We equip regional police bomb squads. They ask for a remote-controlled tracked robot with an arm, to inspect, pick up and carry off a suspect object while the team stays behind cover.

1. Volume: 20 a year, in small batches.
2. Carry 5 kg at full reach, with the jaws at least 800 mm ahead of the tracks.
3. Pick objects off the floor up to 400 mm ahead of the tracks, and off a surface 1.0 m high.
4. Move the gripper at least 300 mm in a straight line while the vehicle stands still, for car footwells and bags.
5. Grip anything from a thin cable to 160 mm wide, turn it half a turn either way, and keep hold if power fails.
6. Pass a 750 mm doorway and climb stairs of up to 35° without falling backward.
7. Drive at 0.8 m/s. Work for 4 hours on a charge.
8. Weigh no more than 120 kg. Park in a van bay 1.6 m long.
9. Work in rain and grit, and stand in 75 mm of water.
10. Work with our console (433 MHz control, 5.8 GHz video) and our 24 V chargers with XT90 plugs. The operator needs to see both the path and the gripper.
11. Stop and hold on a slope when a button on the robot is pressed or the radio link is lost. Releasing the button must not restart it.
12. A damaged piece of track must be replaceable on its own, and the battery must come out on site with hand tools.
13. We have an assembly shop with machine tools and a test yard. Regular suppliers do casting, welding, moulding, printing, sheet work, extrusion, gear cutting, turning, milling, plating and circuit boards.

# The design

## What the arm and tracks must carry

The worst arm case is 5 kg with boom and wrist level and the telescope fully out. The jaws' centre is then 1138 + 270 + 240 = 1648 mm from the shoulder. With about 7.5 kg of forearm and gripper, the shoulder sees:

- load: 5 × 9.81 × 1.65 = 81 N m
- forearm and gripper: 7.5 × 9.81 × 1.36 = 100 N m
- both booms, estimated: 85 N m

That is about 270 N m. On a 35° stair, 120 kg plus the load needs 125 × 9.81 × sin 35° = 700 N of track pull.

## Three choices that fix the layout

| Question | Chosen | Alternative | Why the alternative loses |
|---|---|---|---|
| Straight 300 mm advance | Telescoping boom, 350 mm stroke | Elbow halfway along the arm | The elbow must hold at least 80 N m and move in step with two other joints. The telescope lifts about 19 kg at 45°, or 132 N, from a 500 N actuator |
| Boom hinge | Rear, 209 mm behind the middle axle | Same distance ahead of it | The parked wrist moves 418 mm forward, and 1.45 m parked becomes 1.87 m |
| Track | 40 pinned links a side, round three tyres | One-piece rubber belt | One cut scraps the whole belt |

## Hull and drive

The hull is a box of flat aluminium plates, 743 × 424 × 212 mm. Its floor is 90 mm above the ground, so 75 mm of water stays below the drain holes. Each side has a 24 V, 600 W brushless motor with a 45:1 gearbox and a spring-applied brake. One 08B-1 chain drives the front and rear axles at 1:1, and the middle wheel idles on a fixed stub.

A motor gives 60 N m, 80 N m peak. At the track's 138 mm pitch radius, two give 870 N rated and 1160 N peak. A 400 W motor with 40 N m would be 20 mm shorter, but two would give only 580 N, 120 N short of what a 35° stair needs. Peak pull lasts only seconds: the supply is laid out for 20 A a motor in steady running and 32 A for seconds. Climbing at 0.5 m/s, 700 N takes 350 W, well within the 960 W of two motors at 20 A. Peak chain pull is 80 / 0.0386 = 2.1 kN, against a breaking load of 18 kN.

The tyres drive the links by friction. Guide tabs on every second link keep the track on them.

## Lifting the boom

Two 2000 N self-locking actuators push on a cross pin 194 mm along the boom. Their lever is 181 mm with the boom level and 209 mm at 45°. The low end gives 4000 × 0.181 = 720 N m against 270. The two lengths, 282 and 446 mm, fit an actuator that closes to 282 and has 165 of stroke, with less than 1 mm to spare at each end.

## Telescope and wrist

The inner boom runs on two ball slides, which still overlap by 200 mm at full stroke. A third self-locking actuator lies inside.

Wrist pitch needs 25 N m for the load and 16 for forearm and gripper, so 41 N m. The gearmotor's 14 N m goes through a 1.5:1 bevel pair and a 48:18 spur pair. That makes 56 N m, or 50 after a tenth for friction, and I rate it at 45. A brake holds the joint. Roll has 10 N m, enough for 5 kg held 150 mm off the axis.

## Gripper

A 30 N m gearmotor with a self-locking worm turns one toothed sector, which turns the other. Parallel links keep the jaws square. Near closing, each jaw presses with 30 / (2 × 0.108 × cos 8.5°) = 140 N. At a friction of 0.5, two rubber pads hold 140 N against the load's 49 N.

## Stairs and the tail

A sprung tail with four rollers hinges on the rear plate. The rollers touch at about 10° nose-up and yield until about 42°, so the tracks stay on a 35° stair. A 400 N gas strut holds the tail down.

## Pieces and processes for 20 a year

At this volume, flat plates and sawn bars win, as they need no moulds or dies. Only the link, with 1600 a year, earns a mould.

| Pieces | Material | Process |
|---|---|---|
| Hull, boom and forearm plates, tower plate | 6061-T6 | Laser; drill jig or mill where there are threads, pockets or fits |
| Corner bars, gripper tube | 6061-T6 | Sawn, drilled, tapped; the tube also milled |
| Deck rails, crossbars, posts | 6063-T6, 40 × 40 slotted profile | Sawn |
| Jaws, camera brackets, guide tabs, lower tail arms | 5052-H32 | Laser, bent |
| Axles and most pins | C45 | Turned; drive axles ground |
| Wrist gear and pinion | 42CrMo4 | Turned, hobbed, hardened, ground |
| Toothed sectors | 42CrMo4 | Laser, drilled or reamed |
| Wheel hubs, axle housings | 6061-T6 | Turned |
| Bushes | Phosphor bronze | Turned |
| Track links | PA6-GF30 | Injection moulded, with draft and even walls |
| Track pins | Stainless 304 | Cold headed |

Bought parts include motors, actuators, bevel gears, slides, chains, wheels, battery, radios, cameras and safety relay.

## Cables and the stop circuit

Three arm cables run through a drag chain to the inner boom. Free loops pass the wrist; the gripper's has 480 mm free, and half a turn takes about 390. Coded M12 plugs under the control box keep circuits apart. Only the two identical lifts share both coding and pole count.

The stop button acts through a two-channel relay. The relay drops the main contactor, the drive controller's torque inputs and the supply to the drive brakes. A watchdog on the arm board drops the contactor if the link is lost. Only the reset button closes the relay again.

## Assembly and service

1. Screw the electrical units to the floor, then add the bearing walls with their motors.
2. Add the side plates with axles, fit the chains, and close the rear.
3. Fit the deck, battery and front plate.
4. Fit the wheels, join the links round them and inflate the tyres.
5. Build the inner boom, then the outer boom round it. Pin it to the deck and connect the lifts.
6. Add forearm, gripper, tower, mast and tail.

The battery slides out forward after eight front screws. One link comes out with two pins.

## Check against the brief

- **20 a year:** met in the choice of processes; not costed.
- **5 kg, 800 mm ahead:** lift, telescope and roll drives met. Reach is 885 mm with the jaws 180 mm open, and more when closed. Wrist pitch isn't shown: 45 N m against 41 leaves under a tenth, on a guessed 7.5 kg. Forearm and gripper must be summed piece by piece, and the gearmotor made stronger if they need more. Forward tipping is to be tested.
- **Floor at 400 mm:** met, 449 mm. **1.0 m surface:** met, 1.21 m with the forearm level.
- **Straight advance:** met, 350 mm. The slides' strength and sag at 200 mm of overlap are to be tested.
- **Grip:** met, 0 to 180 mm, ±180° of roll, self-locking.
- **Doorway:** met, 658 mm over the pin heads.
- **35° stairs:** not met on the track's grip and the tail's stops; the rest is to be tested. Each motor must hold 700 × 0.138 / 2 = 48 N m steadily, plus the track's losses. Its 60 N m leaves 12 N m for them; whether that is enough is to be tested. Wet tyres may slip in the track, and the brakes then can't hold the robot. On each side one driven wheel must pull the links by teeth, which means a new wheel and a new link; teeth on both would fight each other as the links wear. Once the strut is on its end stop, it carries nearly ten times the roller load. Solid stops on the hull must catch the tail before that, or the robot could go over backward; their load is still to be worked out. They may act only beyond 35°, or they would lift the tracks at the foot of the stair. Higher up, where the ground itself slopes 35°, that means beyond 70° nose-up and past the balance. There the robot must climb with its arm low and forward, and whether that keeps it down is to be tested. The model that follows has neither the teeth nor the stops yet, nor the camera's change below, and all three hold up its release.
- **0.8 m/s:** met, 0.96 m/s from 400° a second at 138 mm.
- **4 hours:** to be tested. 960 Wh allows an average of 240 W.
- **120 kg:** to be weighed. The budget is 96 kg, but a sum of the pieces gives about 110. The three changes must fit into the 10 kg left.
- **1.6 m bay:** met, about 1.45 m with the telescope in, the boom raised about 11° and the forearm straight down.
- **Water and grit:** 75 mm met by the 90 mm floor; rain, and grit in the slides, tracks and gripper teeth, to be tested. The drained hull is not for wading deeper.
- **Console, charger:** the 433 MHz and 5.8 GHz bands and the XT90 socket match. The console's radio protocol and video format, and whether the chargers' end voltage suits the lithium pack, must be asked of you before release. **View of the path:** met with the forearm raised; hanging straight down, it blocks the driving camera. **View of the gripper:** not met over the arm's whole range, as the mast camera's tilt is set by hand before a run. To follow the jaws from the floor to 1.21 m it needs a tilt motor worked from the console, and the arm board a seventh bridge; the view is then to be tested. Whether the console has a control free for it is still to be asked.
- **Stop and hold:** met in the circuit for the button. Stopping on a lost link also depends on the arm board's firmware, which is to be tested. Holding on a slope stays open: it needs the track's teeth, and on 35° a brake torque of more than 48 N m at each gearbox's output, which the motor's specification doesn't state yet. Then it is to be tested too.
- **Track and battery service:** met.

design.py (build123d, millimetres) builds the pieces and their assembly, and ends with product, the parts list, where each made piece names the folder of its shop programs. Its other words: bodies: what moves as one, the first standing still; joins: how the copies of a body hold; joints: a tree, each at 0 in the pose drawn; stops: copies that meet at the end of a range; loops: pins that close a linkage; couples: gears, screws, belts and cables; rolls: how it runs on the floor; cables: drawn only; order: each copy with the way it comes from, and how far; show: about six seconds of the product at work; along: threaded on before the wire is fixed; yearly: how many are made in a year; spec: the ratings, loads, sizes and flows of such a product; drives: what moves each axis; tools: tool points with their payload. Part 1 of 5:

FILE: design.py
"""Six-wheel tracked EOD robot with a telescoping boom. X is forward, Y left, Z up."""

from collections import defaultdict, namedtuple
from contextlib import contextmanager
from math import acos, asin, atan2, cos, degrees, dist, hypot, pi, radians, sin, sqrt, tan

from build123d import *


# ---------------------------------------------------------------- Pose
BOOM_ANGLE = 11
EXTENSION, STROKE = 120, 350
WRIST_ANGLE = -95
ROLL_ANGLE = -13
GRIP_ANGLE = 33
CAMERA_TILT = 19

# ---------------------------------------------------------------- Wheels and tracks
TYRE_D, TYRE_W, TREAD_BLOCKS = 260, 85, 30
RIM_D, RIM_W, BEAD_D, RIM_DISC = 132, 66, 104, 4
RIM_BOLT_R, RIM_STEP = 37, (47, 8)
VALVE_D, VALVE_CAP, VALVE_SEAT, VALVE_R, VALVE_TIP = 6, (9, 10), 15, 38, 33  # bent outward, so that a 20 mm pump head passes between hub and rim
HUB_D, HUB_FLANGE_D, HUB_FLANGE_T, HUB_BACK = 50, 92, 12, 30
HUB_NECK = 36  # behind a drive hub's flange
AXLE_X, TRACK_Y, AXLE_D = 315, 272, 20
LINK_COUNT, LINK_PITCH, LINK_W, LINK_T, LINK_WALL, KNUCKLE_D = 40, 53, 108, 16, 3, 13
PAD_L, PAD_W, PAD_H, PAD_PITCH = 24, 28, 7, 35
LINK_FILLET = LINK_WALL / 2  # inside the pads and at the roots of the cheeks
PIN_D, PIN_HOLE, PIN_HEAD_D, PIN_HEAD_H, PIN_KNURL, PIN_KNURL_D = 6, 6.2, 10, 3, 12, 6.26
PIN_GROOVE, PIN_PLAY, PIN_TIP = 5, 1.3, 1.5  # for the E-clip on the inner side; the play lets the nylon link swell
PIN_KNUCKLES = [(-54, -41), (-12, 12), (41, 54)]
FREE_KNUCKLES = [(-40.5, -12.5), (12.5, 40.5)]
TAB_W, TAB_H, TAB_T, TAB_GAP = 27, 58, 4, 1
TAB_SCREW_Y, TAB_FOOT, TAB_RECESS = 29, 10, 2  # the foot lies in a recess of the link, so that it can't turn
TRACK_R = (TYRE_D + LINK_T) / 2
AXLE_Z = TRACK_R + LINK_T / 2 + PAD_H

# ---------------------------------------------------------------- Hull
HULL_X, HULL_Y, HULL_Z, DECK_Z, SKIN = 367, 212, 90, 302, 4
WALL_T, SIDE_Y = 8, 202
POCKETS = [(x, (-44, 130)) for x in ((-272, -24), (24, 126), (160, 272))] + [(x, (45, 130)) for x in ((-352, -284), (284, 352))]  # inside the side plates
POCKET_R, POCKET_DEPTH = 12, 6
WALL_Y, TENON_X, TENON_L = 116, 170, 20  # inner bearing walls, whose tenons stand in the floor
TENON_SIDE_PLAY, TENON_END_PLAY = 0.3, (0.7, 1.2)  # rear and front; the walls seat on the rear plate, so the far slots are longer
WALL_WINDOWS = [(x, (-42, 134)) for x in ((-262, -153), (-133, -48), (158, 262))] + [((-18, 128), (-42, 20))] + [(x, (34, 134)) for x in ((-336, -274), (274, 336))]
EDGE_SCREWS_X = (-300, -150, 0, 150, 300)
WALL_SCREWS_X = (-340, -228, -116, 0, 116, 228, 340)
END_SCREWS_Z = (115, 200, 275)
DRAINS, DRAIN_D = [(x, y) for x in (-357, 357) for y in (-160, 0, 160)], 5.5  # at both ends of each bay
BEARING_BOLTS, BEARING_T, BEARING_L = 71, 12, 24  # KFL004 flange bearing
TIGHT_SEAT, SLIDING_SEAT, TIGHT_JOURNAL, SLIDING_JOURNAL = -0.02, 0.01, 0.01, -0.01  # N7, H7, k5, g6: the ring that turns against the load is the tight one
SEAL_D, SEAL_W, SLEEVE_D = 35, 7, 25  # DIN 3760 lip seal 25 x 35 x 7
HOUSING_D, HOUSING_T, HOUSING_PILOT, HOUSING_BOLT_R, COVER_T = 66, 14, 44, 27.5, 3  # holds a drive axle's 6004 and its seal
KEY_W, KEY_DEPTH, HUB_KEY_L, SPROCKET_KEY_L = 6, 3.5, 45, 32  # DIN 6885 keys
CHAIN_PITCH, CHAIN_LINKS, CHAIN_H, CHAIN_INSIDE, CHAIN_ROLLER = 12.7, 126, 11.8, 7.8, 8.5  # ISO 606 chain 08B-1
SPROCKET_TEETH, SPROCKET_L, SPROCKET_T, SPROCKET_HUB, SPROCKET_SCREW, SPROCKET_Y = 19, 32, 7.2, 40, 22, 133
MOTOR_X, MOTOR_Z, MOTOR_L, MOTOR_W, MOTOR_PILOT, MOTOR_BOLT_R = 55, 80, 220, 80, 60, 35
MOTOR_SOCKETS, MOTOR_BOX = {"Phase plug": (19, -133), "Cable plug 8": (12, -157)}, 50  # thread, and place along the motor
IDLER_TEETH, IDLER_BORE, IDLER_W, IDLER_OFFSET = 16, 16, 18, 88  # one each side of the motor
IDLER_Z, TAKE_UP = 58.4, 40  # where a new chain is taut, and how far an idler slides down from there
TENSIONER_COVER, TENSIONER_OPENING = (30, 84, 2), (16, 56)
SPROCKET_R, IDLER_R = (CHAIN_PITCH / 2 / sin(pi / teeth) for teeth in (SPROCKET_TEETH, IDLER_TEETH))
CHAIN_Y = SPROCKET_Y + SPROCKET_T / 2
IDLERS = [(MOTOR_X + s * IDLER_OFFSET, IDLER_Z) for s in (-1, 1)]
OPENING_AT = (MOTOR_X + IDLER_OFFSET, IDLER_Z - TAKE_UP / 2)
COVER_SCREWS = [(0, s * (TENSIONER_COVER[1] / 2 - 7)) for s in (-1, 1)]
FLOOR_TOP, DECK_UNDER = HULL_Z + SKIN, DECK_Z - SKIN
WHEEL_OUT = TRACK_Y + RIM_W / 2
AXLE_END, AXLE_COLLAR = WHEEL_OUT - 0.5, (SPROCKET_Y + SPROCKET_L, SIDE_Y - HOUSING_T)
AXLE_L = AXLE_END - (WALL_Y - BEARING_L)
AXLE_KEYS = {"Hub key": (30, HUB_KEY_L), "Sprocket key": (AXLE_END - SPROCKET_Y - SPROCKET_L / 2 + 1, SPROCKET_KEY_L)}  # middle, from the axle's outer end, and length

GASKET_T, GASKET_SQUEEZE, GASKET_RIM = 1, 0.15, 8  # the front plate comes off for the battery and the fuses
FRONT_INSIDE = HULL_X + GASKET_T - GASKET_SQUEEZE
BATTERY, BATTERY_PLAY = (250, 150, 175), 0.5
BATTERY_PAD, BATTERY_SQUEEZE, BATTERY_PAD_Z = 6, 2, 112
BATTERY_REAR = FRONT_INSIDE - BATTERY_PAD + BATTERY_SQUEEZE - BATTERY[0]
BATTERY_NOSE, BATTERY_NOSE_Z = (12, 40, 14), 23  # of the plug that the pack slides on to
GUIDE_L, GUIDE_W, GUIDE_HOOK, GUIDE_SCREWS = 240, 12, 25, (-6, 110, 205)
BATTERY_BARS_X = (143, 345)
CONTROLLER, CONTROLLER_AT = (130, 150, 38), (-190, 0)
CONTACTOR_AT, FUSE_AT, TERMINALS_AT, BATTERY_PLUG_AT = (-310, 0), (215, 101), (215, -101), (100, 0)
RELAY, RELAY_AT = (100, 22.5, 115), (-165, 96)
CHOPPER, CHOPPER_AT = (90, 34, 30), (-190, -95)
RESISTOR, RESISTOR_AT, RESISTOR_EAR, RESISTOR_HOLES = (135, 60, 30), (-15, -80), (15, 2), [(-75, 0), (75, 0)]
CONTROLLER_HOLES = [(x, y) for x in (-55, 55) for y in (-65, 65)]
UNIT_HOLES = [(-24, 0), (24, 0)]
ISOLATOR_AT, PANEL_HOLE = (-245, 165), 22.5
HULL_GLANDS_Y, HULL_GLAND_Z = (-86, -60, -34, 43, 71, 99), 284
CHARGE_AT = (165, 287)
DRIVE_CAMERA_Z = 250

# ---------------------------------------------------------------- Deck frame and tower
PROFILE = 40
CROSSBAR_X = HULL_X - PROFILE / 2
RAIL_TOP = DECK_Z + PROFILE
ARM_Y, RAIL_OFFSET = -35, 59
RAIL_NUTS_X, CROSSBAR_NUTS_Y = (-250, 0, 250), (-165, 165)
TOWER_Y, TOWER_TOP, TOWER_T = 205, 716, 3
POST_Y, ANTENNA_POST_Y, ANTENNA_POST_TOP = -103, 48, 1008
POST_SCREWS_Z = (372, 700)
TOWER_HOLES_Y, TOWER_HOLE_Z, TOWER_HOLE_D = (-172, -50, 172), 364, 32
CORNER_BOLT = 23
BOX, LID_H, BOX_WALL, BOX_Y, BOX_Z = (190, 280, 107), 28, 3, 99, 529
BOX_CORNERS = [(x, y) for x in (-85, 85) for y in (-130, 130)]
CIRCUITS = {  # the control box's sockets; no plug fits another circuit's but those of the two lifts, which are alike
    "coil": "S", "CAN": "A", "supply": "L", "radio": "D", "lamp": "T",
    "left lift": "K", "pitch": "12", "telescope": "B", "roll": "8", "grip": "M", "right lift": "K",
}
SOCKETS = {name: (26 * (k % 6 - 2.5), (55, 87)[k // 6]) for k, name in zip((0, 1, 2, 3, *range(5, 12)), CIRCUITS)}
SOCKET_H, PLUG_L, PLUG_THREAD = 10, 38, 8  # M12 connectors
RADIO_GLANDS = [(x, 55) for x in (-56, -28, 0, 28, 56)]
STOP_AT, RESET_AT = (95, 65), (45, 65)  # high on the radio box's outer wall, clear of the track
VIDEO_ANTENNA_AT, COAX_AT = (54, 95), (30, 48)
BOARD, BOARD_SHIFT, BOSS_H = (150, 190, 1.6), 15, 10
BOARD_HOLES = [(x, y) for x in (-69, 69) for y in (-89, 0, 89)]
BOARD_SOCKETS = {name: (x * 23 / 26, {55: -80, 87: -52}[z]) for name, (x, z) in SOCKETS.items()}
RADIO_Y, RADIO_HOLES = (-40, 45), [(-40, 0), (40, 0)]
LAMP_Y, LAMP_Z, LAMP_W = 78, 398, 76

# ---------------------------------------------------------------- Boom: u along it and v up, from the pivot
PIVOT_X, PIVOT_H, PIVOT_D = -209, 36, 12
PLATE = 4
BOOM_Y, BOOM_REAR, BOOM_FRONT, BOOM_BOTTOM, BOOM_TOP, BOOM_NOTCH = 62, -8, 656, -12, 114, 24
BAR, TOP_BAR_H, BOTTOM_BAR_H = 12, 26, 12
BOOM_SIDE_SCREWS, BOOM_LID_SCREWS = (138, 340, 542), (60, 240, 435, 600)
BOOM_SCREWS_V = (-2, 105)
BOOM_WINDOWS, BOOM_WINDOW_Y = ((80, 220), (260, 415), (455, 580)), (-30, 30)  # in the bottom plate; grit and rain fall out through them
EAR_T, EAR_SCREWS = 6, [(4, 79), (54, 78), (54, 51), (54, 20)]
LIFT_U, LIFT_V, SPARE_HOLE_D, SPARE_HOLES_U = 194, 96, 8.5, (105, 170, 265, 305, 370, 400, 515, 585)
LIFT_Y, FOOT_X, FOOT_H, FOOT_SPARE_HOLE = 99, 229, 30, (-16, 16)
LIFT_PIN_D, EYE_D, EYE_W = 14, 10, 20
BRACKET_GAP, BRACKET_T, BRACKET_BOLTS = 22, 3, (-44, -18)
CLEVIS_W, CLEVIS_BASE = 32, 7
LIFT_CLOSED, LIFT_STROKE = 282, 165
AXIS_V, BOOM_GROMMET = 45, (20, 80)
TELE_Y, TELE_U, TELE_CLOSED = -17, 4, 470  # telescope actuator
SLIDE_U, SLIDE_END, SLIDE_H, SLIDE_T, RUNNER_H, RUNNER_L = 66, 650, 45, 13, 24, 600
SLIDE_SCREWS, RUNNER_SCREWS = (110, 360, 560, 625), (-665, -470, -290, -125)
DRAG_H, DRAG_W, DRAG_PITCH = 25, 40, 34
DRAG_FIXED_U, DRAG_EAR_Y, DRAG_ANCHOR = 522, 26, 23
DRAG_TURNS = [0] * 8 + [45, 50, 50, 38] + [0] * 15 + [14, 38]

# ---------------------------------------------------------------- Inner boom: from the wrist axis
Bevel = namedtuple("Bevel", "teeth mounting length hub bore keyway")  # mounting: from the apex to the hub's back; keyway: width, depth
WRIST_U = 788 + EXTENSION
INNER_Y, INNER_H, INNER_L, RUNNER_END = 45, 40, 690, -88
INNER_SIDE_SCREWS, INNER_LID_SCREWS, INNER_BAR_END = (-650, -410, -172), (-600, -350, -140, -40), -32
INNER_LID_END, INNER_LID_WINDOW = -16, ((-676, -492), (-25, 25))  # the window never leaves the outer boom
WRIST_COVER_U, WRIST_COVER_T = (-68, 30), 2
TELE_PIN_U = TELE_U + TELE_CLOSED - (WRIST_U - EXTENSION)
WRIST_MODULE, WRIST_TEETH, PINION_TEETH, WRIST_BACKLASH, WRIST_GEAR_Y = 1.5, 48, 18, 0.1, (-32, -15)
PINION_U = -WRIST_MODULE * (WRIST_TEETH + PINION_TEETH) / 2
PINION_JOURNAL, PINION_SHOULDER, PINION_KEY = 7.97, 20, (5, 3, 20)  # DIN 6885 key: width, depth of its seat, length
BEVEL_MODULE, BEVEL_FACE, BEVEL_BACKLASH, BEVEL_Y = 2, 11, 0.2, -10  # the axes cross at this y of the pinion's shaft
BEVEL_PINION, BEVEL_WHEEL = Bevel(20, 45, 23, 25, 12, (4, 1.8)), Bevel(30, 40, 24, 35, 15, (5, 2.3))
MOUNT_U, MOUNT_T, MOUNT_SCREWS_V, MOUNT_DOWEL_DEPTH, MOUNT_BUSH_L = PINION_U - 49, 12, (-18, 18), 9, 8
WRIST_MOTOR_STEPS, WRIST_PILOT, WRIST_MOTOR_BOLT_R = [(42, 115), (52, 80)], 32, 20  # brake and motor, gearbox
MAGNET_D, MAGNET_Y, SENSOR_Y, SENSOR_GAP = 54, (25, 31), 18, 0.8  # the wrist's angle sensor
WRIST_JOURNAL, WRIST_SEAT, WRIST_BEARING_W, WRIST_FLOAT = 40, 52, 7, 0.2  # 6808 bearings
WRIST_PLATE_T, WRIST_PLATE_R, WRIST_BOLT_R = 8, 35.5, 31
WRIST_PLATE_REAR, WRIST_PLATE_H, WRIST_PLATE_SCREWS = -72, 47, [(-62, -17), (-62, 17)]
WRIST_HUB_D, WRIST_HUB_BOLT_R, WRIST_BORE = 38, 13, 15
DOWEL_D, DOWEL_L, DOWEL_SEAT = 6, 12, 5.97  # the seat is reamed small, so that the dowel stays in it
DOWEL_SLOT = (7, 6.02)  # points at the joint's axis: its flanks take the torque, and its length the scatter of the pitch
WRIST_DOWELS = [(WRIST_HUB_BOLT_R, 0), (-WRIST_HUB_BOLT_R, 0)]  # in each side of the forearm, one has a hole and the other a slot
INNER_GROMMET = (-100, 10)

# ---------------------------------------------------------------- Forearm: z up, from the wrist axis
FORE_X, FORE_Y, FORE_TOP, FORE_OPEN, FORE_L, FORE_END_T, FORE_CHAMFER = 40, 57, 44, 58, 256, 5, 22
FORE_SIDE_SCREWS, FORE_FACE_SCREWS = (-72, -222), (-135, -200)
ROLL_HOUSING_D, ROLL_HOUSING_H, ROLL_BOLT_R, ROLL_PLATE_T, ROLL_MOTOR_BOLT_R = 64, 62, 27, 5, 17.5
ROLL_KEY_W, ROLL_BORE_L, ROLL_KEYWAY_L = 3, 24, 21  # DIN 6885 key of the motor's 8 mm shaft
ROLL_SOCKET = (0, 30, 50)
FLANGE_D, FLANGE_T, FLANGE_SPIGOT = 63, 8, 16  # one central screw holds the gripper, and two dowels turn it
FLANGE_DOWELS = [(0, -25), (0, 25)]
FLANGE_Z = -(FORE_L + FORE_END_T + 1 + FLANGE_T)

# ---------------------------------------------------------------- Gripper: from the flange; the jaws open along y
TUBE, TUBE_WALL, TUBE_L, FRAME_T, GRIP_T = 80, 4, 110, 6, 5
GEAR_MODULE, GEAR_TEETH, GEAR_BACKLASH = 2, 34, 0.3
SECTOR_Y, SECTOR_Z = GEAR_MODULE * GEAR_TEETH / 2, -36
GRIP_LINK, INNER_PIVOT = 108, (20, -52)
FRAME_SCREWS = [(s * y, z) for s in (-1, 1) for y, z in ((16, -14), (46, -58))]
STRAP_SCREWS, STRAP_BACK = [(1, -59), (1, -73)], 16
JAW_SCREWS, JAW_FACE, JAW_MID, JAW_L, JAW_T = [(25, -80), (25, -114)], 45, -97, 68, 4
JAW_PAD_T, PAD_PLATE_T = 5, 2
PAD_SCREWS = [(x, y) for x in (-22, 0, 22) for y in (-24, 0, 24)]
GRIP_HUB_D, GRIP_HUB_BOLT_R, GRIP_HUB_L, GRIP_HEX, BUSH_D = 30, 10.5, 10, 10, 10
HUB_BUSH_D, SHAFT_SLOT, GRIP_SOCKET = 34, 16, (-57, -20, 18)
BUSH_BORE, GRIP_HUB_PLAY = 8.03, 0.08  # before the bushes are pressed in, which closes their bores; 8 E6 as in ISO 4379
SHIM = 0.5  # under straps and jaws; chosen from 0 to 1 so that the links swing free
LINK_X = TUBE / 2 + FRAME_T + 1
FINGER_X = LINK_X + GRIP_T + 1
BOTTLE_DROP = 298
JAW_GAP = 2 * (SECTOR_Y + GRIP_LINK * sin(radians(GRIP_ANGLE)) - JAW_FACE - JAW_PAD_T)

# ---------------------------------------------------------------- Mast and camera
MAST_X, MAST_Y, TILT_Z = -170, 130, 875
MAST_D, UPPER_MAST_D, MAST_WALL, MAST_JOINT, MAST_OVERLAP = 46, 38, 3, 640, 90
MAST_FOOT_D, MAST_FOOT_T, MAST_BOLT_R = 82, 6, 35
MAST_PLAY, MAST_DRAIN, COLLAR_FLUTES, FLUTE_D, FLUTE_DEPTH = 0.5, 3, 12, 10, 1.5
MAST_GLAND = (MAST_X, MAST_Y + 4)
YOKE_GAP, YOKE_T, YOKE_DROP, CRADLE_H = 44, 3, 30, 38
YOKE_SCREWS, CRADLE_SCREWS = (-11, 11), (-30, 30)
TILT_RANGE, TILT_SLOT_R = 45, 17

# ---------------------------------------------------------------- Tail: two bent arms and a tray, which hinge as one on the rear plate
TAIL_Y, TAIL_Z, TAIL_PIN_H, TAIL_PIN_D, TAIL_BOLTS = 142, 220, 22, 8, (-28, 28)
TAIL_UPPER, TAIL_UPPER_SLOPE, TAIL_TUBE, TAIL_WALL, TAIL_ENDS = 215, 31, 20, 3, (8, 10)
TAIL_LOWER, TAIL_LOWER_SLOPE, TAIL_CHANNEL_H, KNEE_H, KNEE_PITCH = 180, 1, 26, 17, 30
TAIL_LIFT = 40  # the tracks stay on the ground at the foot of a 40 degree stair
TAIL_TRAY_SCREWS, TAIL_TRAY_T = (30, 80, 130), 6
STRUT_Z, STRUT_SEAT, STRUT_BOLTS, STRUT_PISTON = 260, 80, (-18, 18), (132, 140)
ROLLER_D, ROLLER_W = 54, 32

EDGE_BREAK = 0.3  # cut edges that a hand meets are chamfered so much or tumbled, and drawn square
PITCHES = {3: 0.5, 4: 0.7, 5: 0.8, 6: 1, 8: 1.25, 10: 1.5}
CLEAR = {3: 3.4, 4: 4.5, 5: 5.5, 6: 6.6, 8: 9}
E_CLIPS = {5: (11, 0.7), 6: (12, 0.7), 8: (16, 1), 9: (18.5, 1.1)}  # DIN 6799 by groove: outside, thickness
X, Y, Z = Vector(1, 0, 0), Vector(0, 1, 0), Vector(0, 0, 1)
SIDES = (-1, 1)
UP = (Align.CENTER, Align.CENTER, Align.MIN)
DOWN = (Align.CENTER, Align.CENTER, Align.MAX)
CUT = Mode.SUBTRACT


# ================================================================ Features
def site(point, out, across=None):
    """A place on a face, with its z pointing out of the material."""
    return Plane(origin=point, z_dir=out, x_dir=across).location


def ring(radius, count, start=0):
    return [(radius * cos(radians(start + 360 * k / count)), radius * sin(radians(start + 360 * k / count))) for k in range(count)]


def block(x, y, z, mode=Mode.ADD):
    """A box between two values of each coordinate."""
    with Locations((sum(x) / 2, sum(y) / 2, sum(z) / 2)):
        Box(abs(x[1] - x[0]), abs(y[1] - y[0]), abs(z[1] - z[0]), mode=mode)


def rod(start, way, d, length, mode=Mode.ADD):
    with Locations(site(start, way)):
        Cylinder(d / 2, length, align=UP, mode=mode)


def circles(points, d, mode=CUT):
    with Locations(*points):
        Circle(d / 2, mode=mode)


def area(x, y, radius=0, mode=Mode.ADD):
    """A rectangle between two values of each coordinate."""
    with Locations((sum(x) / 2, sum(y) / 2)):
        if radius:
            RectangleRounded(x[1] - x[0], y[1] - y[0], radius, mode=mode)
        else:
            Rectangle(x[1] - x[0], y[1] - y[0], mode=mode)


def outline(*corners, mode=Mode.ADD):
    """A polygon through (x, y), or (x, y, radius) where the corner is round."""
    edges, ends = [], []
    for before, corner, after in zip(corners[-1:] + corners[:-1], corners, corners[1:] + corners[:1]):
        here = Vector(*corner[:2])
        if len(corner) == 2:
            ends.append((here, here))
            continue
        a, b = (Vector(*before[:2]) - here).normalized(), (Vector(*after[:2]) - here).normalized()
        half = acos(a.dot(b)) / 2
        ends.append((here + a * corner[2] / tan(half), here + b * corner[2] / tan(half)))
        edges.append(Edge.make_three_point_arc(ends[-1][0], here + (a + b).normalized() * corner[2] * (1 / sin(half) - 1), ends[-1][1]))
    edges += [Edge.make_line(p[1], q[0]) for p, q in zip(ends, ends[1:] + ends[:1]) if (p[1] - q[0]).length > 1e-6]
    face = Face(Wire(edges))
    add(face if face.normal_at().Z > 0 else -face, mode=mode)


def lever(a, ra, b, rb):
    """Two circles and the tangents between them."""
    heading, spread = atan2(b[1] - a[1], b[0] - a[0]), acos((ra - rb) / dist(a, b))
    touch = lambda c, r, s: (c[0] + r * cos(heading + s * spread), c[1] + r * sin(heading + s * spread))
    outline(touch(a, ra, -1), touch(b, rb, -1), touch(b, rb, 1), touch(a, ra, 1))
    circles([a], 2 * ra, Mode.ADD)
    circles([b], 2 * rb, Mode.ADD)


def drill(sites, d, depth):
    with Locations(*sites):
        Cylinder(d / 2, depth, align=DOWN, mode=CUT)


def tap(sites, d, depth):
    """Blind threads, with the core hole three pitches deeper and the drill's point."""
    core, reach = d - PITCHES[d], depth + 3 * PITCHES[d]
    drill(sites, d, depth)
    drill(sites, core, reach)
    with Locations(*[s * Pos(0, 0, -reach) for s in sites]):
        Cone(0, core / 2, core / 2 / tan(radians(59)), align=DOWN, mode=CUT)


def ream(sites, d, depth, beyond=1.5):
    """Blind reamed holes, with the drilled hole so much deeper and the drill's point."""
    core, reach = round(d - 0.2, 1), depth + beyond
    drill(sites, d, depth)
    drill(sites, core, reach)
    with Locations(*[s * Pos(0, 0, -reach) for s in sites]):
        Cone(0, core / 2, core / 2 / tan(radians(59)), align=DOWN, mode=CUT)


def socket_boss(start, way, d=12):
    """The threaded socket on a motor that takes its round plug."""
    rod(start, way, d + 3, PLUG_THREAD)
    rod(start, way, d, PLUG_THREAD, CUT)


def countersink(sites, d, depth):
    """Clearance holes for ISO 10642 screws."""
    drill(sites, CLEAR[d], depth)
    with Locations(*sites):
        Cone(d / 2, 1.12 * d + 0.1, 0.62 * d + 0.1, align=DOWN, mode=CUT)


def channel(gap, t, length, height):
    """A bent U along x, standing on z = 0; the inside radius is one thickness."""
    with BuildSketch(Plane.YZ) as section:
        outline((-gap / 2 - t, height), (-gap / 2 - t, 0, 2 * t), (gap / 2 + t, 0, 2 * t), (gap / 2 + t, height),
                (gap / 2, height), (gap / 2, t, t), (-gap / 2, t, t), (-gap / 2, height))
    return Solid.extrude(section.sketch.face().translate((length[0], 0, 0)), (length[1] - length[0], 0, 0))


def stepped(start, steps, inside=False, edge=0.5):
    """(radius, z) along a turned contour of (diameter, length) steps, with a chamfer at each end."""
    points, z = [], start
    for d, length in steps:
        points += [(d / 2, z), (d / 2, z + length)]
        z += length
    (r0, z0), (r1, z1), way = points[0], points[-1], edge if inside else -edge
    return [(r0 + way, z0), (r0, z0 + edge), *points[1:-1], (r1, z1 - edge), (r1 + way, z1)]


def turned(start, outside, inside=(), edge=0.5):
    """The half section of a turned piece about z."""
    outer = stepped(start, outside, edge=edge)
    inner = stepped(start, inside, True, edge) if inside else [(0, start), (0, outer[-1][1])]
    with BuildSketch(Plane.XZ) as section:
        outline(*outer, *inner[::-1])
    return section.sketch


def half_section(*corners):
    with BuildSketch(Plane.XZ) as section:
        outline(*corners)
    return section.sketch


def grooved(d, groove, lands):
    """Steps of a pin with an E-clip groove between each two lands."""
    steps = [step for land in lands for step in ((d, land), (groove, E_CLIPS[groove][1] + 0.05))]
    return steps[:-1]


def gear_teeth(module, teeth, backlash, first=0, fan=0, round_roots=False):
    """Involute teeth, pressure angle 20 degrees, all round or a fan of so many; each flank is an arc through three of its points."""
    pitch, step = module * teeth / 2, 2 * pi / teeth
    base, root, tip = pitch * cos(radians(20)), pitch - (1.35 if round_roots else 1.25) * module, pitch + module
    foot = pitch - 0.95 * module if round_roots else max(base, root)
    involute = lambda r: tan(acos(base / r)) - acos(base / r)
    half = lambda r: step / 4 - backlash / 4 / pitch + involute(pitch) - involute(max(r, base))
    polar = lambda r, k, off: Vector(r, 0).rotate(Axis.Z, first + degrees(k * step + off))
    flank = lambda r, k, s: polar(r, k, s * half(r))
    edges = [Edge.make_line((0, 0), flank(foot, 0, -1)), Edge.make_line(flank(foot, fan - 1, 1), (0, 0))] if fan else []
    for k in range(fan or teeth):
        edges += [Edge.make_three_point_arc(*(flank(r, k, s) for r in (foot, pitch, tip))) for s in SIDES] + [Edge.make_line(flank(tip, k, -1), flank(tip, k, 1))]
        if k == fan - 1:
            break
        if round_roots:
            edges.append(Edge.make_three_point_arc(flank(foot, k, 1), polar(root, k, step / 2), flank(foot, k + 1, -1)))
        else:
            gap = [flank(foot, k, 1), flank(root, k, 1), flank(root, k + 1, -1), flank(foot, k + 1, -1)]
            edges += [Edge.make_line(a, b) for a, b in zip(gap, gap[1:]) if (a - b).length > 1e-6]
    face = Face(Wire(edges))
    return face if face.normal_at().Z > 0 else -face


def pitched(path, length, count, start=0):
    """Evenly pitched pins round a closed path; the few hundredths that are left over lie in the pins' play."""
    pitch = length / count
    for _ in range(5):
        along = [start]
        for _ in range(count):
            s = along[-1] + pitch
            for _ in range(3):
                s += pitch - dist(path(s), path(along[-1]))
            along.append(s)
        pitch += (length - along[-1] + start) / count
    return [path(s) for s in along]


def thread(d, start, way, length, male=False, pitch=None):
    return {"male": male, "d": d, "pitch": pitch or PITCHES[d], "from": list(start), "to": list(Vector(start) + way * length)}


# ================================================================ Standard parts
def make_screw(kind, d, length):
    button = {3: (5.7, 1.65), 4: (7.6, 2.2), 5: (9.5, 2.75), 6: (10.5, 3.3), 8: (14, 4.4)}
    cap = {3: 5.5, 4: 7, 5: 8.5, 6: 10, 8: 13, 10: 16}
    tip = [(0, -length), (d / 2 - 0.5, -length), (d / 2, 0.5 - length)]
    with BuildPart() as screw:
        if kind == "ISO7380":
            across, top = button[d]
            revolve(half_section(*tip, (d / 2, 0), (across / 2, 0), (across / 2, 0.15 * top), (0.45 * across, 0.4 * top), (0.2 * across, top), (0, top)), Axis.Z)
        elif kind == "ISO4762":
            top = d
            revolve(half_section(*tip, (d / 2, 0), (cap[d] / 2, 0), (cap[d] / 2, 0.9 * d), (cap[d] / 2 - 0.1 * d, d), (0, d)), Axis.Z)
        elif kind == "ISO10642":
            top = 0
            revolve(half_section(*tip, (d / 2, -0.62 * d), (1.12 * d, 0), (0, 0)), Axis.Z)
        else:
            top = 0
            revolve(half_section(*tip, (d / 2, 0), (0, 0)), Axis.Z)
        with BuildSketch(Plane.XY.offset(top)):
            RegularPolygon({"ISO4762": 0.4, "ISO4026": 0.25}.get(kind, 0.31) * d, 6, major_radius=False)
        extrude(amount=-0.39 * d, mode=CUT)
    return screw.part


def make_hex_bolt(d=8, length=16, flats=13, head=5.3):
    with BuildPart() as bolt:
        with BuildSketch():
            RegularPolygon(flats / 2, 6, major_radius=False)
        extrude(amount=head)
        Cylinder(d / 2, length, align=DOWN)
    return bolt.part


def make_tab_screw(d=4.2, length=16):
    with BuildPart() as screw:
        revolve(half_section((0, -length), (0.4, -length), (d / 2, 3.4 - length), (d / 2, 0), (4, 0), (4, 2), (2.6, 3.5), (0, 3.5)), Axis.Z)
    return screw.part


def make_shoulder_screw():
    with BuildPart() as screw:
        revolve(turned(-11, [(6, 11), (7.96, 6.2), (13, 5.5)]), Axis.Z)
        with BuildSketch(Plane.XY.offset(11.7)):
            RegularPolygon(2, 6, major_radius=False)
        extrude(amount=-3.3, mode=CUT)
    return screw.part


def make_nut(d, flats, height, collar=0):
    with BuildPart() as nut:
        with BuildSketch():
            RegularPolygon(flats / 2, 6, major_radius=False)
        extrude(amount=height)
        if collar:
            rod((0, 0, height), Z, 0.9 * flats, collar)
        rod((0, 0, 0), Z, d, height + collar, CUT)
    return nut.part


def make_bearing_nut(d=20, outside=32, height=7.4):
    with BuildPart() as nut:
        with BuildSketch():
            Circle(outside / 2)
            Circle(d / 2, mode=CUT)
            with PolarLocations(outside / 2, 4):
                Rectangle(4, 4, mode=CUT)
        extrude(amount=height)
    return nut.part


def make_ring(bore, outside, width):
    """A washer, a seal, or one ring of a ball bearing."""
    with BuildPart() as part:
        with BuildSketch():
            Circle(outside / 2)
            Circle(bore / 2, mode=CUT)
        extrude(amount=width)
    return part.part


def make_e_clip(groove):
    outside, t = E_CLIPS[groove]
    with BuildPart() as clip:
        with BuildSketch():
            Circle(outside / 2)
            Circle(groove / 2, mode=CUT)
            area((0, outside), (-0.42 * groove, 0.42 * groove), mode=CUT)
        extrude(amount=t)
    return clip.part


def make_key(length, width=KEY_W):
    with BuildPart() as key:
        with BuildSketch(Plane.YZ):
            SlotOverall(length, width, rotation=90)
        extrude(amount=width)
    return key.part


def make_dowel():
    with BuildPart() as dowel:
        revolve(turned(0, [(DOWEL_D, DOWEL_L)], edge=0.6), Axis.Z)
    return dowel.part


def make_t_nut(neck=3.9, lip=4.3, half=8, foot=5, floor=10.2):
    """M6, for the 8 mm slot; z = 0 is the profile's face."""
    with BuildPart() as nut:
        with BuildSketch(Plane.YZ):
            side = [(neck, -0.3 * lip), (neck, -lip), (half, -lip), (half, -1.6 * lip), (foot, -floor)]
            outline(*side, *[(-y, z) for y, z in side[::-1]])
        extrude(amount=half, both=True)
        drill([Pos()], 6, floor)
    return nut.part


def make_slot_nut():
    """DIN 508, M10 for a 12 mm slot; its shoulders bear on z = 0."""
    with BuildPart() as nut:
        Box(18, 18, 7, align=DOWN)
        Box(11.7, 18, 7, align=UP)
        drill([Pos(0, 0, 7)], 10, 14)
    return nut.part


def make_panel_socket():
    """IEC 61076-2 M12 socket with an M16 panel thread."""
    with BuildPart() as socket:
        revolve(turned(-10, [(16, 10), (15, SOCKET_H)]), Axis.Z)
        with BuildSketch():
            RegularPolygon(9.5, 6, major_radius=False)
        extrude(amount=3)
        drill([Pos(0, 0, SOCKET_H)], 12, PLUG_THREAD)
    return socket.part


def make_cable_plug(d=12):
    """Its coupling nut bears on z = 0."""
    with BuildPart() as plug:
        revolve(turned(0.5 - PLUG_THREAD, [(d, PLUG_THREAD - 0.5), (d + 3, 12), (d + 1, 2), (d + 2.5, 16), (d - 2, PLUG_L - 30)]), Axis.Z)
    return plug.part


def make_gland():
    with BuildPart() as gland:
        revolve(half_section((5, -8), (8, -8), (8, 0), (7.6, 0), (7.6, 5.5), (10.6, 5.5), (10.6, 19), (7.6, 25), (5, 25)), Axis.Z)
        with BuildSketch():
            RegularPolygon(9.5, 6, major_radius=False)
            Circle(5, mode=CUT)
        extrude(amount=3.5)
    return gland.part


def make_grommet(hole, bore, wall=PLATE):
    with BuildPart() as grommet:
        revolve(turned(-wall - 2, [(hole + 2, 2), (hole, wall), (hole + 2, 2)], [(bore, wall + 4)]), Axis.Z)
    return grommet.part


def make_corner_bracket():
    with BuildPart() as bracket:
        with BuildSketch(Plane.XZ):
            outline((0, 0), (40, 0), (40, 5), (5, 40), (0, 40))
        extrude(amount=17.5, both=True)
        block((5, 40), (-14, 14), (5, 40), CUT)
        drill([Pos(CORNER_BOLT, 0, 5), site((5, 0, CORNER_BOLT), X)], CLEAR[6], 5)
    return bracket.part


def slotted(mouth=4.1, lip=4.3, half=10, knee=8.4, foot=5.4, floor=13, core=6.8):
    """The section of the 40 x 40 profile with 8 mm slots."""
    top = PROFILE / 2
    side = [(mouth, top), (mouth, top - lip), (half, top - lip), (half, top - knee), (foot, top - floor)]
    with BuildSketch() as section:
        RectangleRounded(PROFILE, PROFILE, 2.5)
        for angle in (0, 90, 180, 270):
            with Locations(Rot(0, 0, angle)):
                outline(*side, *[(-x, y) for x, y in side[::-1]], mode=CUT)
        Circle(core / 2, mode=CUT)
        with GridLocations(30, 30, 2, 2):
            RectangleRounded(6.4, 6.4, 1, mode=CUT)
    return section.sketch


# ================================================================ Wheels and tracks
def make_tyre():
    crown, side = TYRE_D / 2, TYRE_W / 2
    with BuildPart() as tyre:
        with BuildSketch(Plane.XZ):
            for wall, mode in ((0, Mode.ADD), (7, CUT)):
                bead, lip = (BEAD_D / 2 + wall, RIM_W / 2 - 2 - wall), (RIM_D / 2 + 1, RIM_W / 2 - 2 - wall)
                flip = lambda p: (p[0], -p[1])
                bulge, shoulder = (92, side - wall), (120 - 0.7 * wall, 31 - 0.7 * wall)
                with BuildLine():
                    Polyline(lip, bead, flip(bead), flip(lip))
                    ThreePointArc(lip, bulge, shoulder)
                    ThreePointArc(shoulder, (crown - wall, 0), flip(shoulder))
                    ThreePointArc(flip(shoulder), flip(bulge), flip(lip))
                make_face(mode=mode)
            for s in SIDES:  # two grooves round the tread, and a rib round each wall
                area((crown - 5, crown), sorted((s * 11, s * 14)), mode=CUT)
                area((105, 107), sorted((s * 38, s * 40.8)))
        revolve(axis=Axis.Z)
        with Locations(*[Rot(0, 0, 360 * (k + s / 4) / TREAD_BLOCKS) * Pos(123.5, 0, s * 26.5) * Rot(0, -42 * s, 0) * Rot(18 * s, 0, 0) for k in range(TREAD_BLOCKS) for s in SIDES]):
            Box(9, 3.5, 36, mode=CUT)
        with BuildLine(Plane.XZ):  # the tube's valve and its cap
            FilletPolyline((BEAD_D / 2 + 1, VALVE_SEAT), (VALVE_R, VALVE_SEAT), (VALVE_R, VALVE_TIP - 1), radius=VALVE_D)
        with BuildSketch(Plane.YZ.offset(BEAD_D / 2 + 1)):
            circles([(0, VALVE_SEAT)], VALVE_D, Mode.ADD)
        sweep()
        rod((VALVE_R, 0, VALVE_TIP), -Z, *VALVE_CAP)
    return tyre.part


def make_rim():
    """Two pressed halves back to back, each with a step round its disc."""
    lip, seat, w, disc, (ledge, rise) = RIM_D / 2, BEAD_D / 2, RIM_W / 2, RIM_DISC / 2, RIM_STEP
    dish = [(HUB_D / 2 + 0.1, disc), (ledge, disc, 0.8), (ledge, rise, 1.5), (seat - 2.5, rise + 2, 1.5), (seat - 2, w - 6)]
    side = dish + [(seat + 3, w, 4), (lip - 4, w + 2, 3), (lip, w), (lip, w - 2), (seat, w - 2)]
    with BuildPart() as rim:
        revolve(half_section(*side, *[(p[0], -p[1], *p[2:]) for p in side[::-1]]), Axis.Z)
        drill([Pos(x, y, disc) for x, y in ring(RIM_BOLT_R, 4, 45)], CLEAR[8], RIM_DISC)
        drill([site((seat, 0, VALVE_SEAT), X)], VALVE_D + 0.5, seat - ledge)
    return rim.part


def hub_blank(bore, neck=HUB_D):
    flange_back = HUB_BACK - RIM_DISC / 2 - HUB_FLANGE_T
    return turned(-HUB_BACK, [(neck, flange_back), (HUB_FLANGE_D, HUB_FLANGE_T), (HUB_D, (RIM_W + RIM_DISC) / 2)], bore)


def make_drive_hub():
    with BuildPart() as hub:
        revolve(hub_blank([(AXLE_D, HUB_BACK + RIM_W / 2)], HUB_NECK), Axis.Z)
        drill([Pos(x, y, -RIM_DISC / 2) for x, y in ring(RIM_BOLT_R, 4, 45)], 8, HUB_FLANGE_T)
        block((0, AXLE_D / 2 + 2.8), (-KEY_W / 2, KEY_W / 2), (-HUB_BACK, RIM_W / 2), CUT)
    return hub.part


HUB_SPACER_L = HUB_BACK + RIM_W / 2 - 24


def make_idler_hub():
    """The inner 6004 stands on its shoulder; the outer one is pressed in until it meets the spacer."""
    with BuildPart() as hub:
        revolve(hub_blank([(42 + TIGHT_SEAT, 12), (36, HUB_SPACER_L - 0.5), (42 + TIGHT_SEAT, 12.5)]), Axis.Z)
        drill([Pos(x, y, -RIM_DISC / 2) for x, y in ring(RIM_BOLT_R, 4, 45)], 8, HUB_FLANGE_T)
    return hub.part


def make_hub_spacer():
    """Between the inner rings, so that the end screw's force passes the balls by."""
    return spacer(20.2, 25, HUB_SPACER_L)


def make_drive_axle():
    """The end screw clamps washer, hub, sleeve and the bearing's inner ring against the collar; the sprocket stands against its other face."""
    collar, outer = AXLE_COLLAR[1] - AXLE_COLLAR[0], AXLE_END - AXLE_COLLAR[1]
    with BuildPart() as axle:
        revolve(turned(-AXLE_L, [(AXLE_D - 0.04, AXLE_L - outer - collar), (SLEEVE_D, collar), (AXLE_D + TIGHT_JOURNAL, 12), (AXLE_D - 0.04, outer - 12)], edge=1), Axis.Z)
        tap([Pos()], 8, 20)
        with BuildSketch(Plane.YZ.offset(AXLE_D / 2 - KEY_DEPTH)):
            for middle, length in AXLE_KEYS.values():
                with Locations((0, -middle)):
                    SlotOverall(length, KEY_W, rotation=90)
        extrude(amount=KEY_W, mode=CUT)
    return axle.part


def make_axle_housing():
    """Its pilot stands in the side plate from z = 0. Bearing seat and seal seat share its axis, each with a lead-in and a shoulder."""
    bore = [(42 + SLIDING_SEAT, 12), (36, 1), (30, HOUSING_T + WALL_T - SEAL_W - 13), (SEAL_D, SEAL_W)]
    with BuildPart() as housing:
        revolve(turned(-HOUSING_T, [(HOUSING_D, HOUSING_T), (HOUSING_PILOT - 0.03, WALL_T)], bore, 0.8), Axis.Z)
        drill([Pos(x, y, 0) for x, y in ring(HOUSING_BOLT_R, 6, 30)], 5, HOUSING_T)
    return housing.part


def make_bearing_cover():
    with BuildPart() as cover:
        with BuildSketch():
            Circle(HOUSING_D / 2)
            Circle(18, mode=CUT)
            circles(ring(HOUSING_BOLT_R, 3, 30), CLEAR[5])
        extrude(amount=COVER_T)
    return cover.part


def make_idler_axle():
    journal = HUB_BACK + RIM_W / 2
    collar = WHEEL_OUT - journal - SIDE_Y - WALL_T
    with BuildPart() as axle:
        revolve(turned(-7, [(15.96, 7), (34, collar - 12), (26, 12), (AXLE_D + SLIDING_JOURNAL, journal - 0.5)]), Axis.Z)
        tap([Pos(0, 0, collar + journal - 0.5), site((0, 0, -7), -Z)], 8, 20)
    return axle.part


SLEEVE_Y = AXLE_COLLAR[1] + 12


def make_axle_sleeve():
    """The lip seal runs on it."""
    length = TRACK_Y - HUB_BACK - SLEEVE_Y
    with BuildPart() as sleeve:
        revolve(turned(0, [(SLEEVE_D, length)], [(AXLE_D, length)], 0.8), Axis.Z)
    return sleeve.part


def make_hub_washer():
    return make_ring(CLEAR[8], HUB_D + 2, 3)


def make_end_washer():
    return make_ring(CLEAR[8], 27, 3)


def drafted_hollow(mouth, depth, radius):
    """The room of a moulded pocket above its mouth, with 1 degree of draft and a floor that is rounded into its walls."""
    with BuildPart() as room:
        extrude(mouth, depth, taper=1)
        fillet(room.edges().group_by(Axis.Z)[-1], radius)
    return room.part


def make_track_link():
    """Pins along y. A hollow ridge carries the pads on +z, and the tyre runs on its ribs; webs and cheeks reach out to the knuckles."""
    half, r, w, pads = LINK_PITCH / 2, LINK_T / 2, LINK_WALL, [(0, k * PAD_PITCH) for k in (-1, 0, 1)]
    knuckles = [(1, span) for span in PIN_KNUCKLES] + [(-1, span) for span in FREE_KNUCKLES]
    with BuildPart() as link:
        with BuildSketch(mode=Mode.PRIVATE) as plan:
            area((-PAD_L / 2, PAD_L / 2), (-LINK_W / 2, LINK_W / 2))
            for s, (a, b) in knuckles:
                for cheek in ((a, a + w), (b - w, b)):
                    area(sorted((0, s * (half + r + 1))), cheek)
            for cheek in ((-LINK_W / 2, w - LINK_W / 2), (LINK_W / 2 - w, LINK_W / 2)):
                area((r + 0.5 - half, 0), cheek)
            fillet(plan.vertices().filter_by_position(Axis.X, -PAD_L / 2 - 1, PAD_L / 2 + 1), LINK_FILLET)
        extrude(plan.sketch, r, taper=1)
        mirror(about=Plane.XY)
        with BuildSketch(Plane.XZ):
            SlotCenterToCenter(LINK_PITCH, LINK_T)
        extrude(amount=LINK_W, both=True, mode=Mode.INTERSECT)
        block((r + 0.7 - half, half - r - 0.7), (1 - LINK_W / 2, LINK_W / 2 - 1), (-w / 2, w / 2))
        for s, (a, b) in knuckles:
            block((0, s * half), (a + 1, b - 1), (-w / 2, w / 2))
            rod((s * half, a + 1, 0), Y, KNUCKLE_D, b - a - 2)
        with BuildSketch(Plane.XY.offset(r)):
            with Locations(*pads):
                RectangleRounded(PAD_L - 0.4, PAD_W, 3)
        extrude(amount=PAD_H, taper=2)
        with BuildSketch(mode=Mode.PRIVATE) as cup:
            RectangleRounded(PAD_L - 2 * w - 1, PAD_W - 2 * w - 1, 2)
        with BuildSketch(mode=Mode.PRIVATE) as slit:
            Rectangle(PAD_L + 2 * w, 4)
        with Locations(*[site((x, y, r + PAD_H), -Z, X) for x, y in pads]):
            for mouth in (cup, slit):
                add(drafted_hollow(mouth.sketch, PAD_H, LINK_FILLET), mode=CUT)
        with BuildSketch(Plane.XY.offset(-r)):  # core pockets round the bosses of the tab screws
            for span in ((1.25, 16.3), (18.8, TAB_SCREW_Y - 1.25), (TAB_SCREW_Y + 1.25, LINK_W / 2 - w)):
                area((w - PAD_L / 2, PAD_L / 2 - w), span, 1.2)
            circles([(0, TAB_SCREW_Y)], 8.6)
        pockets = extrude(amount=LINK_T - w, taper=1, mode=CUT)
        mirror(pockets, Plane.XZ, mode=CUT)
        for s in SIDES:
            block((-TAB_W / 2 - 0.2, TAB_W / 2 + 0.2), (s * (TAB_SCREW_Y - TAB_FOOT - 0.2), s * (TYRE_W / 2 + TAB_GAP + TAB_T + 0.2)), (-r, TAB_RECESS - r), CUT)
        drill([site((0, s * TAB_SCREW_Y, -r), -Z) for s in SIDES], 3.3, LINK_T - 1.4)
        drill([site((s * half, LINK_W / 2, 0), Y) for s in SIDES], PIN_HOLE, LINK_W)
    return link.part


PIN_GROOVE_Z = (-LINK_W - PIN_PLAY, -LINK_W - PIN_PLAY - E_CLIPS[PIN_GROOVE][1] - 0.05)


def make_track_pin():
    with BuildPart() as pin:
        knurl, head = PIN_KNURL_D / 2, PIN_HEAD_D / 2
        (near, far), r = PIN_GROOVE_Z, PIN_D / 2
        tip = [(0, far - PIN_TIP), (r, far - PIN_TIP), (r, far), (PIN_GROOVE / 2, far), (PIN_GROOVE / 2, near), (r, near)]
        revolve(half_section(*tip, (r, -PIN_KNURL), (knurl, -PIN_KNURL), (knurl, 0), (head, 0), (head, 1), (head - 2, PIN_HEAD_H, 2), (0, PIN_HEAD_H)), Axis.Z)
    return pin.part


def make_guide_tab():
    inner = TYRE_W / 2 + TAB_GAP - TAB_SCREW_Y
    outer = inner + TAB_T
    with BuildPart() as tab:
        with BuildSketch(Plane.YZ):
            outline((-TAB_FOOT, 0), (outer, 0, 2 * TAB_T), (outer, TAB_H), (inner, TAB_H), (inner, TAB_T, TAB_T), (-TAB_FOOT, TAB_T))
        extrude(amount=TAB_W / 2, both=True)
        with BuildSketch(Plane.XZ):
            outline((-TAB_W / 2, 0), (TAB_W / 2, 0), (TAB_W / 2, TAB_H, TAB_W / 2), (-TAB_W / 2, TAB_H, TAB_W / 2))
        extrude(amount=outer, both=True, mode=Mode.INTERSECT)
        drill([Pos(0, 0, TAB_T)], CLEAR[4], TAB_T)
    return tab.part


# ================================================================ Drive
def make_flange_bearing():
    with BuildPart() as housing:
        with BuildSketch():
            for s in SIDES:
                lever((0, 0), 27, (s * BEARING_BOLTS / 2, 0), 9.5)
            circles([(s * BEARING_BOLTS / 2, 0) for s in SIDES], CLEAR[8])
        extrude(amount=BEARING_T)
        rod((0, 0, 0), Z, 48, 16)
        rod((0, 0, 0), Z, 28.1, 16, CUT)
    return housing.part


def make_flange_bearing_ring():
    with BuildPart() as inner:
        add(make_ring(AXLE_D, 28, BEARING_L))
        drill([site((0, -14, BEARING_L - 4), -Y)], 5, 6)
    return inner.part

def make_drive_motor():
    """Gearbox, brushless motor and brake behind the mounting face."""
    with BuildPart() as motor:
        with BuildSketch():
            RectangleRounded(MOTOR_W, MOTOR_W, 10)
        extrude(amount=-14)
        rod((0, 0, 0), -Z, MOTOR_W - 2, 75)
        with BuildSketch(Plane.XY.offset(-75)):
            RectangleRounded(MOTOR_W, MOTOR_W, 14)
        extrude(amount=-115)
        rod((0, 0, 0), -Z, 70, MOTOR_L)
        rod((0, 0, 0), Z, MOTOR_PILOT - 0.1, 3)
        block((-13, 13), (-MOTOR_BOX, 0), (-168, -120))
        for d, z in MOTOR_SOCKETS.values():
            socket_boss((0, -MOTOR_BOX, z), -Y, d)
        drill([Pos(0, 0, 3)], AXLE_D + 0.1, 23)
        drill([Pos(x, y, 0) for x, y in ring(MOTOR_BOLT_R, 4, 45)], 6, 12)
    return motor.part


def make_drive_motor_shaft():
    end = SPROCKET_Y - WALL_Y + SPROCKET_L
    with BuildPart() as shaft:
        rod((0, 0, -20), Z, AXLE_D - 0.04, end + 20)
        rod((0, 0, 4), Z, 25, SPROCKET_Y - WALL_Y - 4)
        block((0, AXLE_D / 2 + 2.5), (-KEY_W / 2, KEY_W / 2), (end - SPROCKET_L + 1, end - 1))
    return shaft.part


def chain_teeth(radius, teeth):
    with BuildSketch() as plate:
        Circle(radius + 3.6)
        circles(ring(radius, teeth), CHAIN_ROLLER + 0.15)
        with PolarLocations(radius, teeth):
            outline((-1, -4.15), (1.6, -5.15), (4, -7.2), (4, 7.2), (1.6, 5.15), (-1, 4.15), mode=CUT)
    return plate.sketch


def make_sprocket():
    with BuildPart() as sprocket:
        extrude(chain_teeth(SPROCKET_R, SPROCKET_TEETH), SPROCKET_T)
        Cylinder(SPROCKET_HUB / 2, SPROCKET_L, align=UP)
        Cylinder(AXLE_D / 2, SPROCKET_L, align=UP, mode=CUT)
        block((0, AXLE_D / 2 + 2.8), (-KEY_W / 2, KEY_W / 2), (0, SPROCKET_L), CUT)
        drill([site((0, SPROCKET_HUB / 2, SPROCKET_SCREW), Y)], 6, 14)
    return sprocket.part


def make_idler_sprocket():
    with BuildPart() as idler:
        extrude(chain_teeth(IDLER_R, IDLER_TEETH), SPROCKET_T / 2, both=True)
        Cylinder(22, 12)
        Cylinder(12.15, 12, mode=CUT)
    return idler.part


def make_idler_ring():
    """The inner ring of the idler's bearing."""
    with BuildPart() as inner:
        revolve(turned(-IDLER_W / 2, [(26, 2.9), (24, IDLER_W - 5.8), (26, 2.9)], [(IDLER_BORE, IDLER_W)], 0.3), Axis.Z)
    return inner.part


IDLER_COLLAR = CHAIN_Y - IDLER_W / 2 - WALL_Y - WALL_T


def make_chain_tensioner():
    """The stud of an idler sprocket. One M10 screw clamps both to a slot in the wall; 40 mm of slot take up over three links of chain."""
    length = IDLER_COLLAR + IDLER_W - 0.5
    with BuildPart() as stud:
        revolve(turned(0, [(30, IDLER_COLLAR), (IDLER_BORE - 0.04, IDLER_W - 0.5)], [(10.5, length)], 0.3), Axis.Z)
    return stud.part


def make_tensioner_cover():
    with BuildPart() as cover:
        with BuildSketch():
            RectangleRounded(*TENSIONER_COVER[:2], 6)
            circles(COVER_SCREWS, CLEAR[4])
        extrude(amount=TENSIONER_COVER[2])
    return cover.part


# (x, z, radius) in the order that the chain passes them; the idlers lie outside its loop
CHAIN_WHEELS = [(-AXLE_X, 0, SPROCKET_R), (*IDLERS[0], -IDLER_R), (MOTOR_X, MOTOR_Z, SPROCKET_R), (*IDLERS[1], -IDLER_R), (AXLE_X, 0, SPROCKET_R)]


def chain_wraps(out=0):
    """Where the chain meets each wheel, the middle of its wrap, and where it leaves."""
    runs = [atan2(b[1] - a[1], b[0] - a[0]) + asin((b[2] - a[2]) / dist(a[:2], b[:2])) for a, b in zip(CHAIN_WHEELS, CHAIN_WHEELS[1:] + CHAIN_WHEELS[:1])]
    wraps = []
    for (x, z, r), come, go in zip(CHAIN_WHEELS, runs[-1:] + runs, runs):
        sweep = (come - go) % (2 * pi) - 2 * pi * (r < 0)
        wraps.append([(x - (r + out) * sin(come - k * sweep / 2), z + (r + out) * cos(come - k * sweep / 2)) for k in range(3)])
    return wraps


def chain_line(out=0):
    wraps = chain_wraps(out)
    return Wire([edge for a, b in zip(wraps, wraps[1:] + wraps[:1]) for edge in (Edge.make_three_point_arc(*a), Edge.make_line(a[2], b[0]))])


CHAIN_LINE = chain_line()
CHAIN_L = CHAIN_LINE.length
CHAIN_ROLLERS = pitched(lambda s: tuple(CHAIN_LINE @ (s / CHAIN_L % 1))[:2], CHAIN_L, CHAIN_LINKS)[1:]


def meshed(k):
    """The turn that brings a gap of the chain's wheel k under a roller."""
    (x, z, r), middle = CHAIN_WHEELS[k], chain_wraps()[k][1]
    roller, step = min(CHAIN_ROLLERS, key=lambda p: dist(p, middle)), 360 / (SPROCKET_TEETH if r > 0 else IDLER_TEETH)
    return Rot(0, 0, (degrees(atan2(roller[1] - z, roller[0] - x)) + step / 2) % step - step / 2)


def make_chain():
    with BuildPart() as chain:
        with BuildSketch(Plane.XY.offset(CHAIN_INSIDE / 2), Plane.XY.offset(-CHAIN_INSIDE / 2 - 3.2)):
            make_face(chain_line(CHAIN_H / 2).edges())
            make_face(chain_line(-CHAIN_H / 2).edges(), mode=CUT)
        extrude(amount=3.2, dir=Z)
        with Locations(*CHAIN_ROLLERS):
            Cylinder(CHAIN_ROLLER / 2, CHAIN_INSIDE)
    return chain.part


# ================================================================ Hull
def wall_blank():
    """A plate of the hull's inner length and height, about the line of the axles, with tapped end edges."""
    with BuildPart() as wall:
        with BuildSketch(Plane.XZ):
            area((-HULL_X, HULL_X), (FLOOR_TOP - AXLE_Z, DECK_UNDER - AXLE_Z))
        extrude(amount=WALL_T / 2, both=True)
        tap([site((s * HULL_X, 0, z - AXLE_Z), s * X) for s in SIDES for z in END_SCREWS_Z], 4, 10)
    return wall.part


def shifted(points, origin):
    return [(x + origin[0], y + origin[1]) for x, y in points]


def make_side_plate():
    with BuildPart() as plate:
        add(wall_blank())
        with BuildSketch(Plane.XZ):
            circles([(s * AXLE_X, 0) for s in SIDES], HOUSING_PILOT, Mode.ADD)
            circles([(0, 0)], 16, Mode.ADD)
            circles(shifted(COVER_SCREWS, OPENING_AT), 4, Mode.ADD)
            with Locations(OPENING_AT):  # a key reaches the chain tensioner between two tyres
                SlotOverall(*TENSIONER_OPENING[::-1], rotation=90)
        extrude(amount=WALL_T, both=True, mode=CUT)
        countersink([site((s * AXLE_X + x, -WALL_T / 2, z), -Y) for s in SIDES for x, z in ring(HOUSING_BOLT_R, 3, 90)], 5, WALL_T)
        with BuildSketch(Plane.XZ.offset(-WALL_T / 2)):
            for x, z in POCKETS:
                area(x, z, POCKET_R)
        extrude(amount=POCKET_DEPTH, mode=CUT)
        tap([site((x, 0, z - AXLE_Z), way) for x in EDGE_SCREWS_X for z, way in ((FLOOR_TOP, -Z), (DECK_UNDER, Z))], 4, 10)
    return plate.part


BATTERY_BAR_Z = FLOOR_TOP + BATTERY[2] + BATTERY_PLAY + BAR / 2


def make_bearing_wall():
    with BuildPart() as wall:
        add(wall_blank())
        for s in SIDES:
            block((s * TENON_X - TENON_L / 2, s * TENON_X + TENON_L / 2), (-WALL_T / 2, WALL_T / 2), (HULL_Z - AXLE_Z, FLOOR_TOP - AXLE_Z))
        with BuildSketch(Plane.XZ):
            circles([(s * AXLE_X, 0) for s in SIDES], 30, Mode.ADD)
            circles([(x * AXLE_X + s * BEARING_BOLTS / 2, 0) for x in SIDES for s in SIDES], 8, Mode.ADD)
            circles([(MOTOR_X, MOTOR_Z)], MOTOR_PILOT + 0.2, Mode.ADD)
            circles(shifted(ring(MOTOR_BOLT_R, 4, 45), (MOTOR_X, MOTOR_Z)), CLEAR[6], Mode.ADD)
            circles([(s * x, BATTERY_BAR_Z - AXLE_Z) for s in SIDES for x in BATTERY_BARS_X], CLEAR[5], Mode.ADD)
            for x, _ in IDLERS:
                area((x - 6, x + 6), (IDLER_Z - TAKE_UP - 10, IDLER_Z + 10), 1)
            for x, z in WALL_WINDOWS:
                area(x, z, 15)
        extrude(amount=WALL_T, both=True, mode=CUT)
        tap([site((x, 0, FLOOR_TOP - AXLE_Z), -Z) for x in WALL_SCREWS_X], 4, 10)
    return wall.part


SIDE_SCREWS = [(x, s * (SIDE_Y + WALL_T / 2)) for s in SIDES for x in EDGE_SCREWS_X]
WALL_SCREWS = [(x, s * (WALL_Y + WALL_T / 2)) for s in SIDES for x in WALL_SCREWS_X]
END_SCREWS = [(s * (y + WALL_T / 2), z) for s in SIDES for y in (WALL_Y, SIDE_Y) for z in END_SCREWS_Z]
FRONT_SCREWS = [(y, z) for y, z in END_SCREWS if z != END_SCREWS_Z[1]]
GUIDE_Y = BATTERY[1] / 2 + BATTERY_PLAY
UNIT_SCREWS = (
    shifted(CONTROLLER_HOLES, CONTROLLER_AT)
    + [p for at in (CONTACTOR_AT, FUSE_AT, TERMINALS_AT, RELAY_AT, CHOPPER_AT) for p in shifted(UNIT_HOLES, at)]
    + shifted([hole[::-1] for hole in UNIT_HOLES], BATTERY_PLUG_AT)
    + [(BATTERY_REAR + x, s * (GUIDE_Y + GUIDE_W / 2)) for s in SIDES for x in GUIDE_SCREWS]
)
RESISTOR_SCREWS = shifted(RESISTOR_HOLES, RESISTOR_AT)
FRAME_NUTS = [(x, ARM_Y + s * RAIL_OFFSET) for s in SIDES for x in RAIL_NUTS_X] + [(s * CROSSBAR_X, y) for s in SIDES for y in CROSSBAR_NUTS_Y]
FOOT_BOLTS = [(FOOT_X - x, ARM_Y + s * LIFT_Y) for s in SIDES for x in BRACKET_BOLTS]
MAST_BOLTS = shifted(ring(MAST_BOLT_R, 4, 45), (MAST_X, MAST_Y))
TAIL_SCREWS = [(s * TAIL_Y, TAIL_Z + b) for s in SIDES for b in TAIL_BOLTS]
STRUT_SCREWS = [(0, STRUT_Z + b) for b in STRUT_BOLTS]
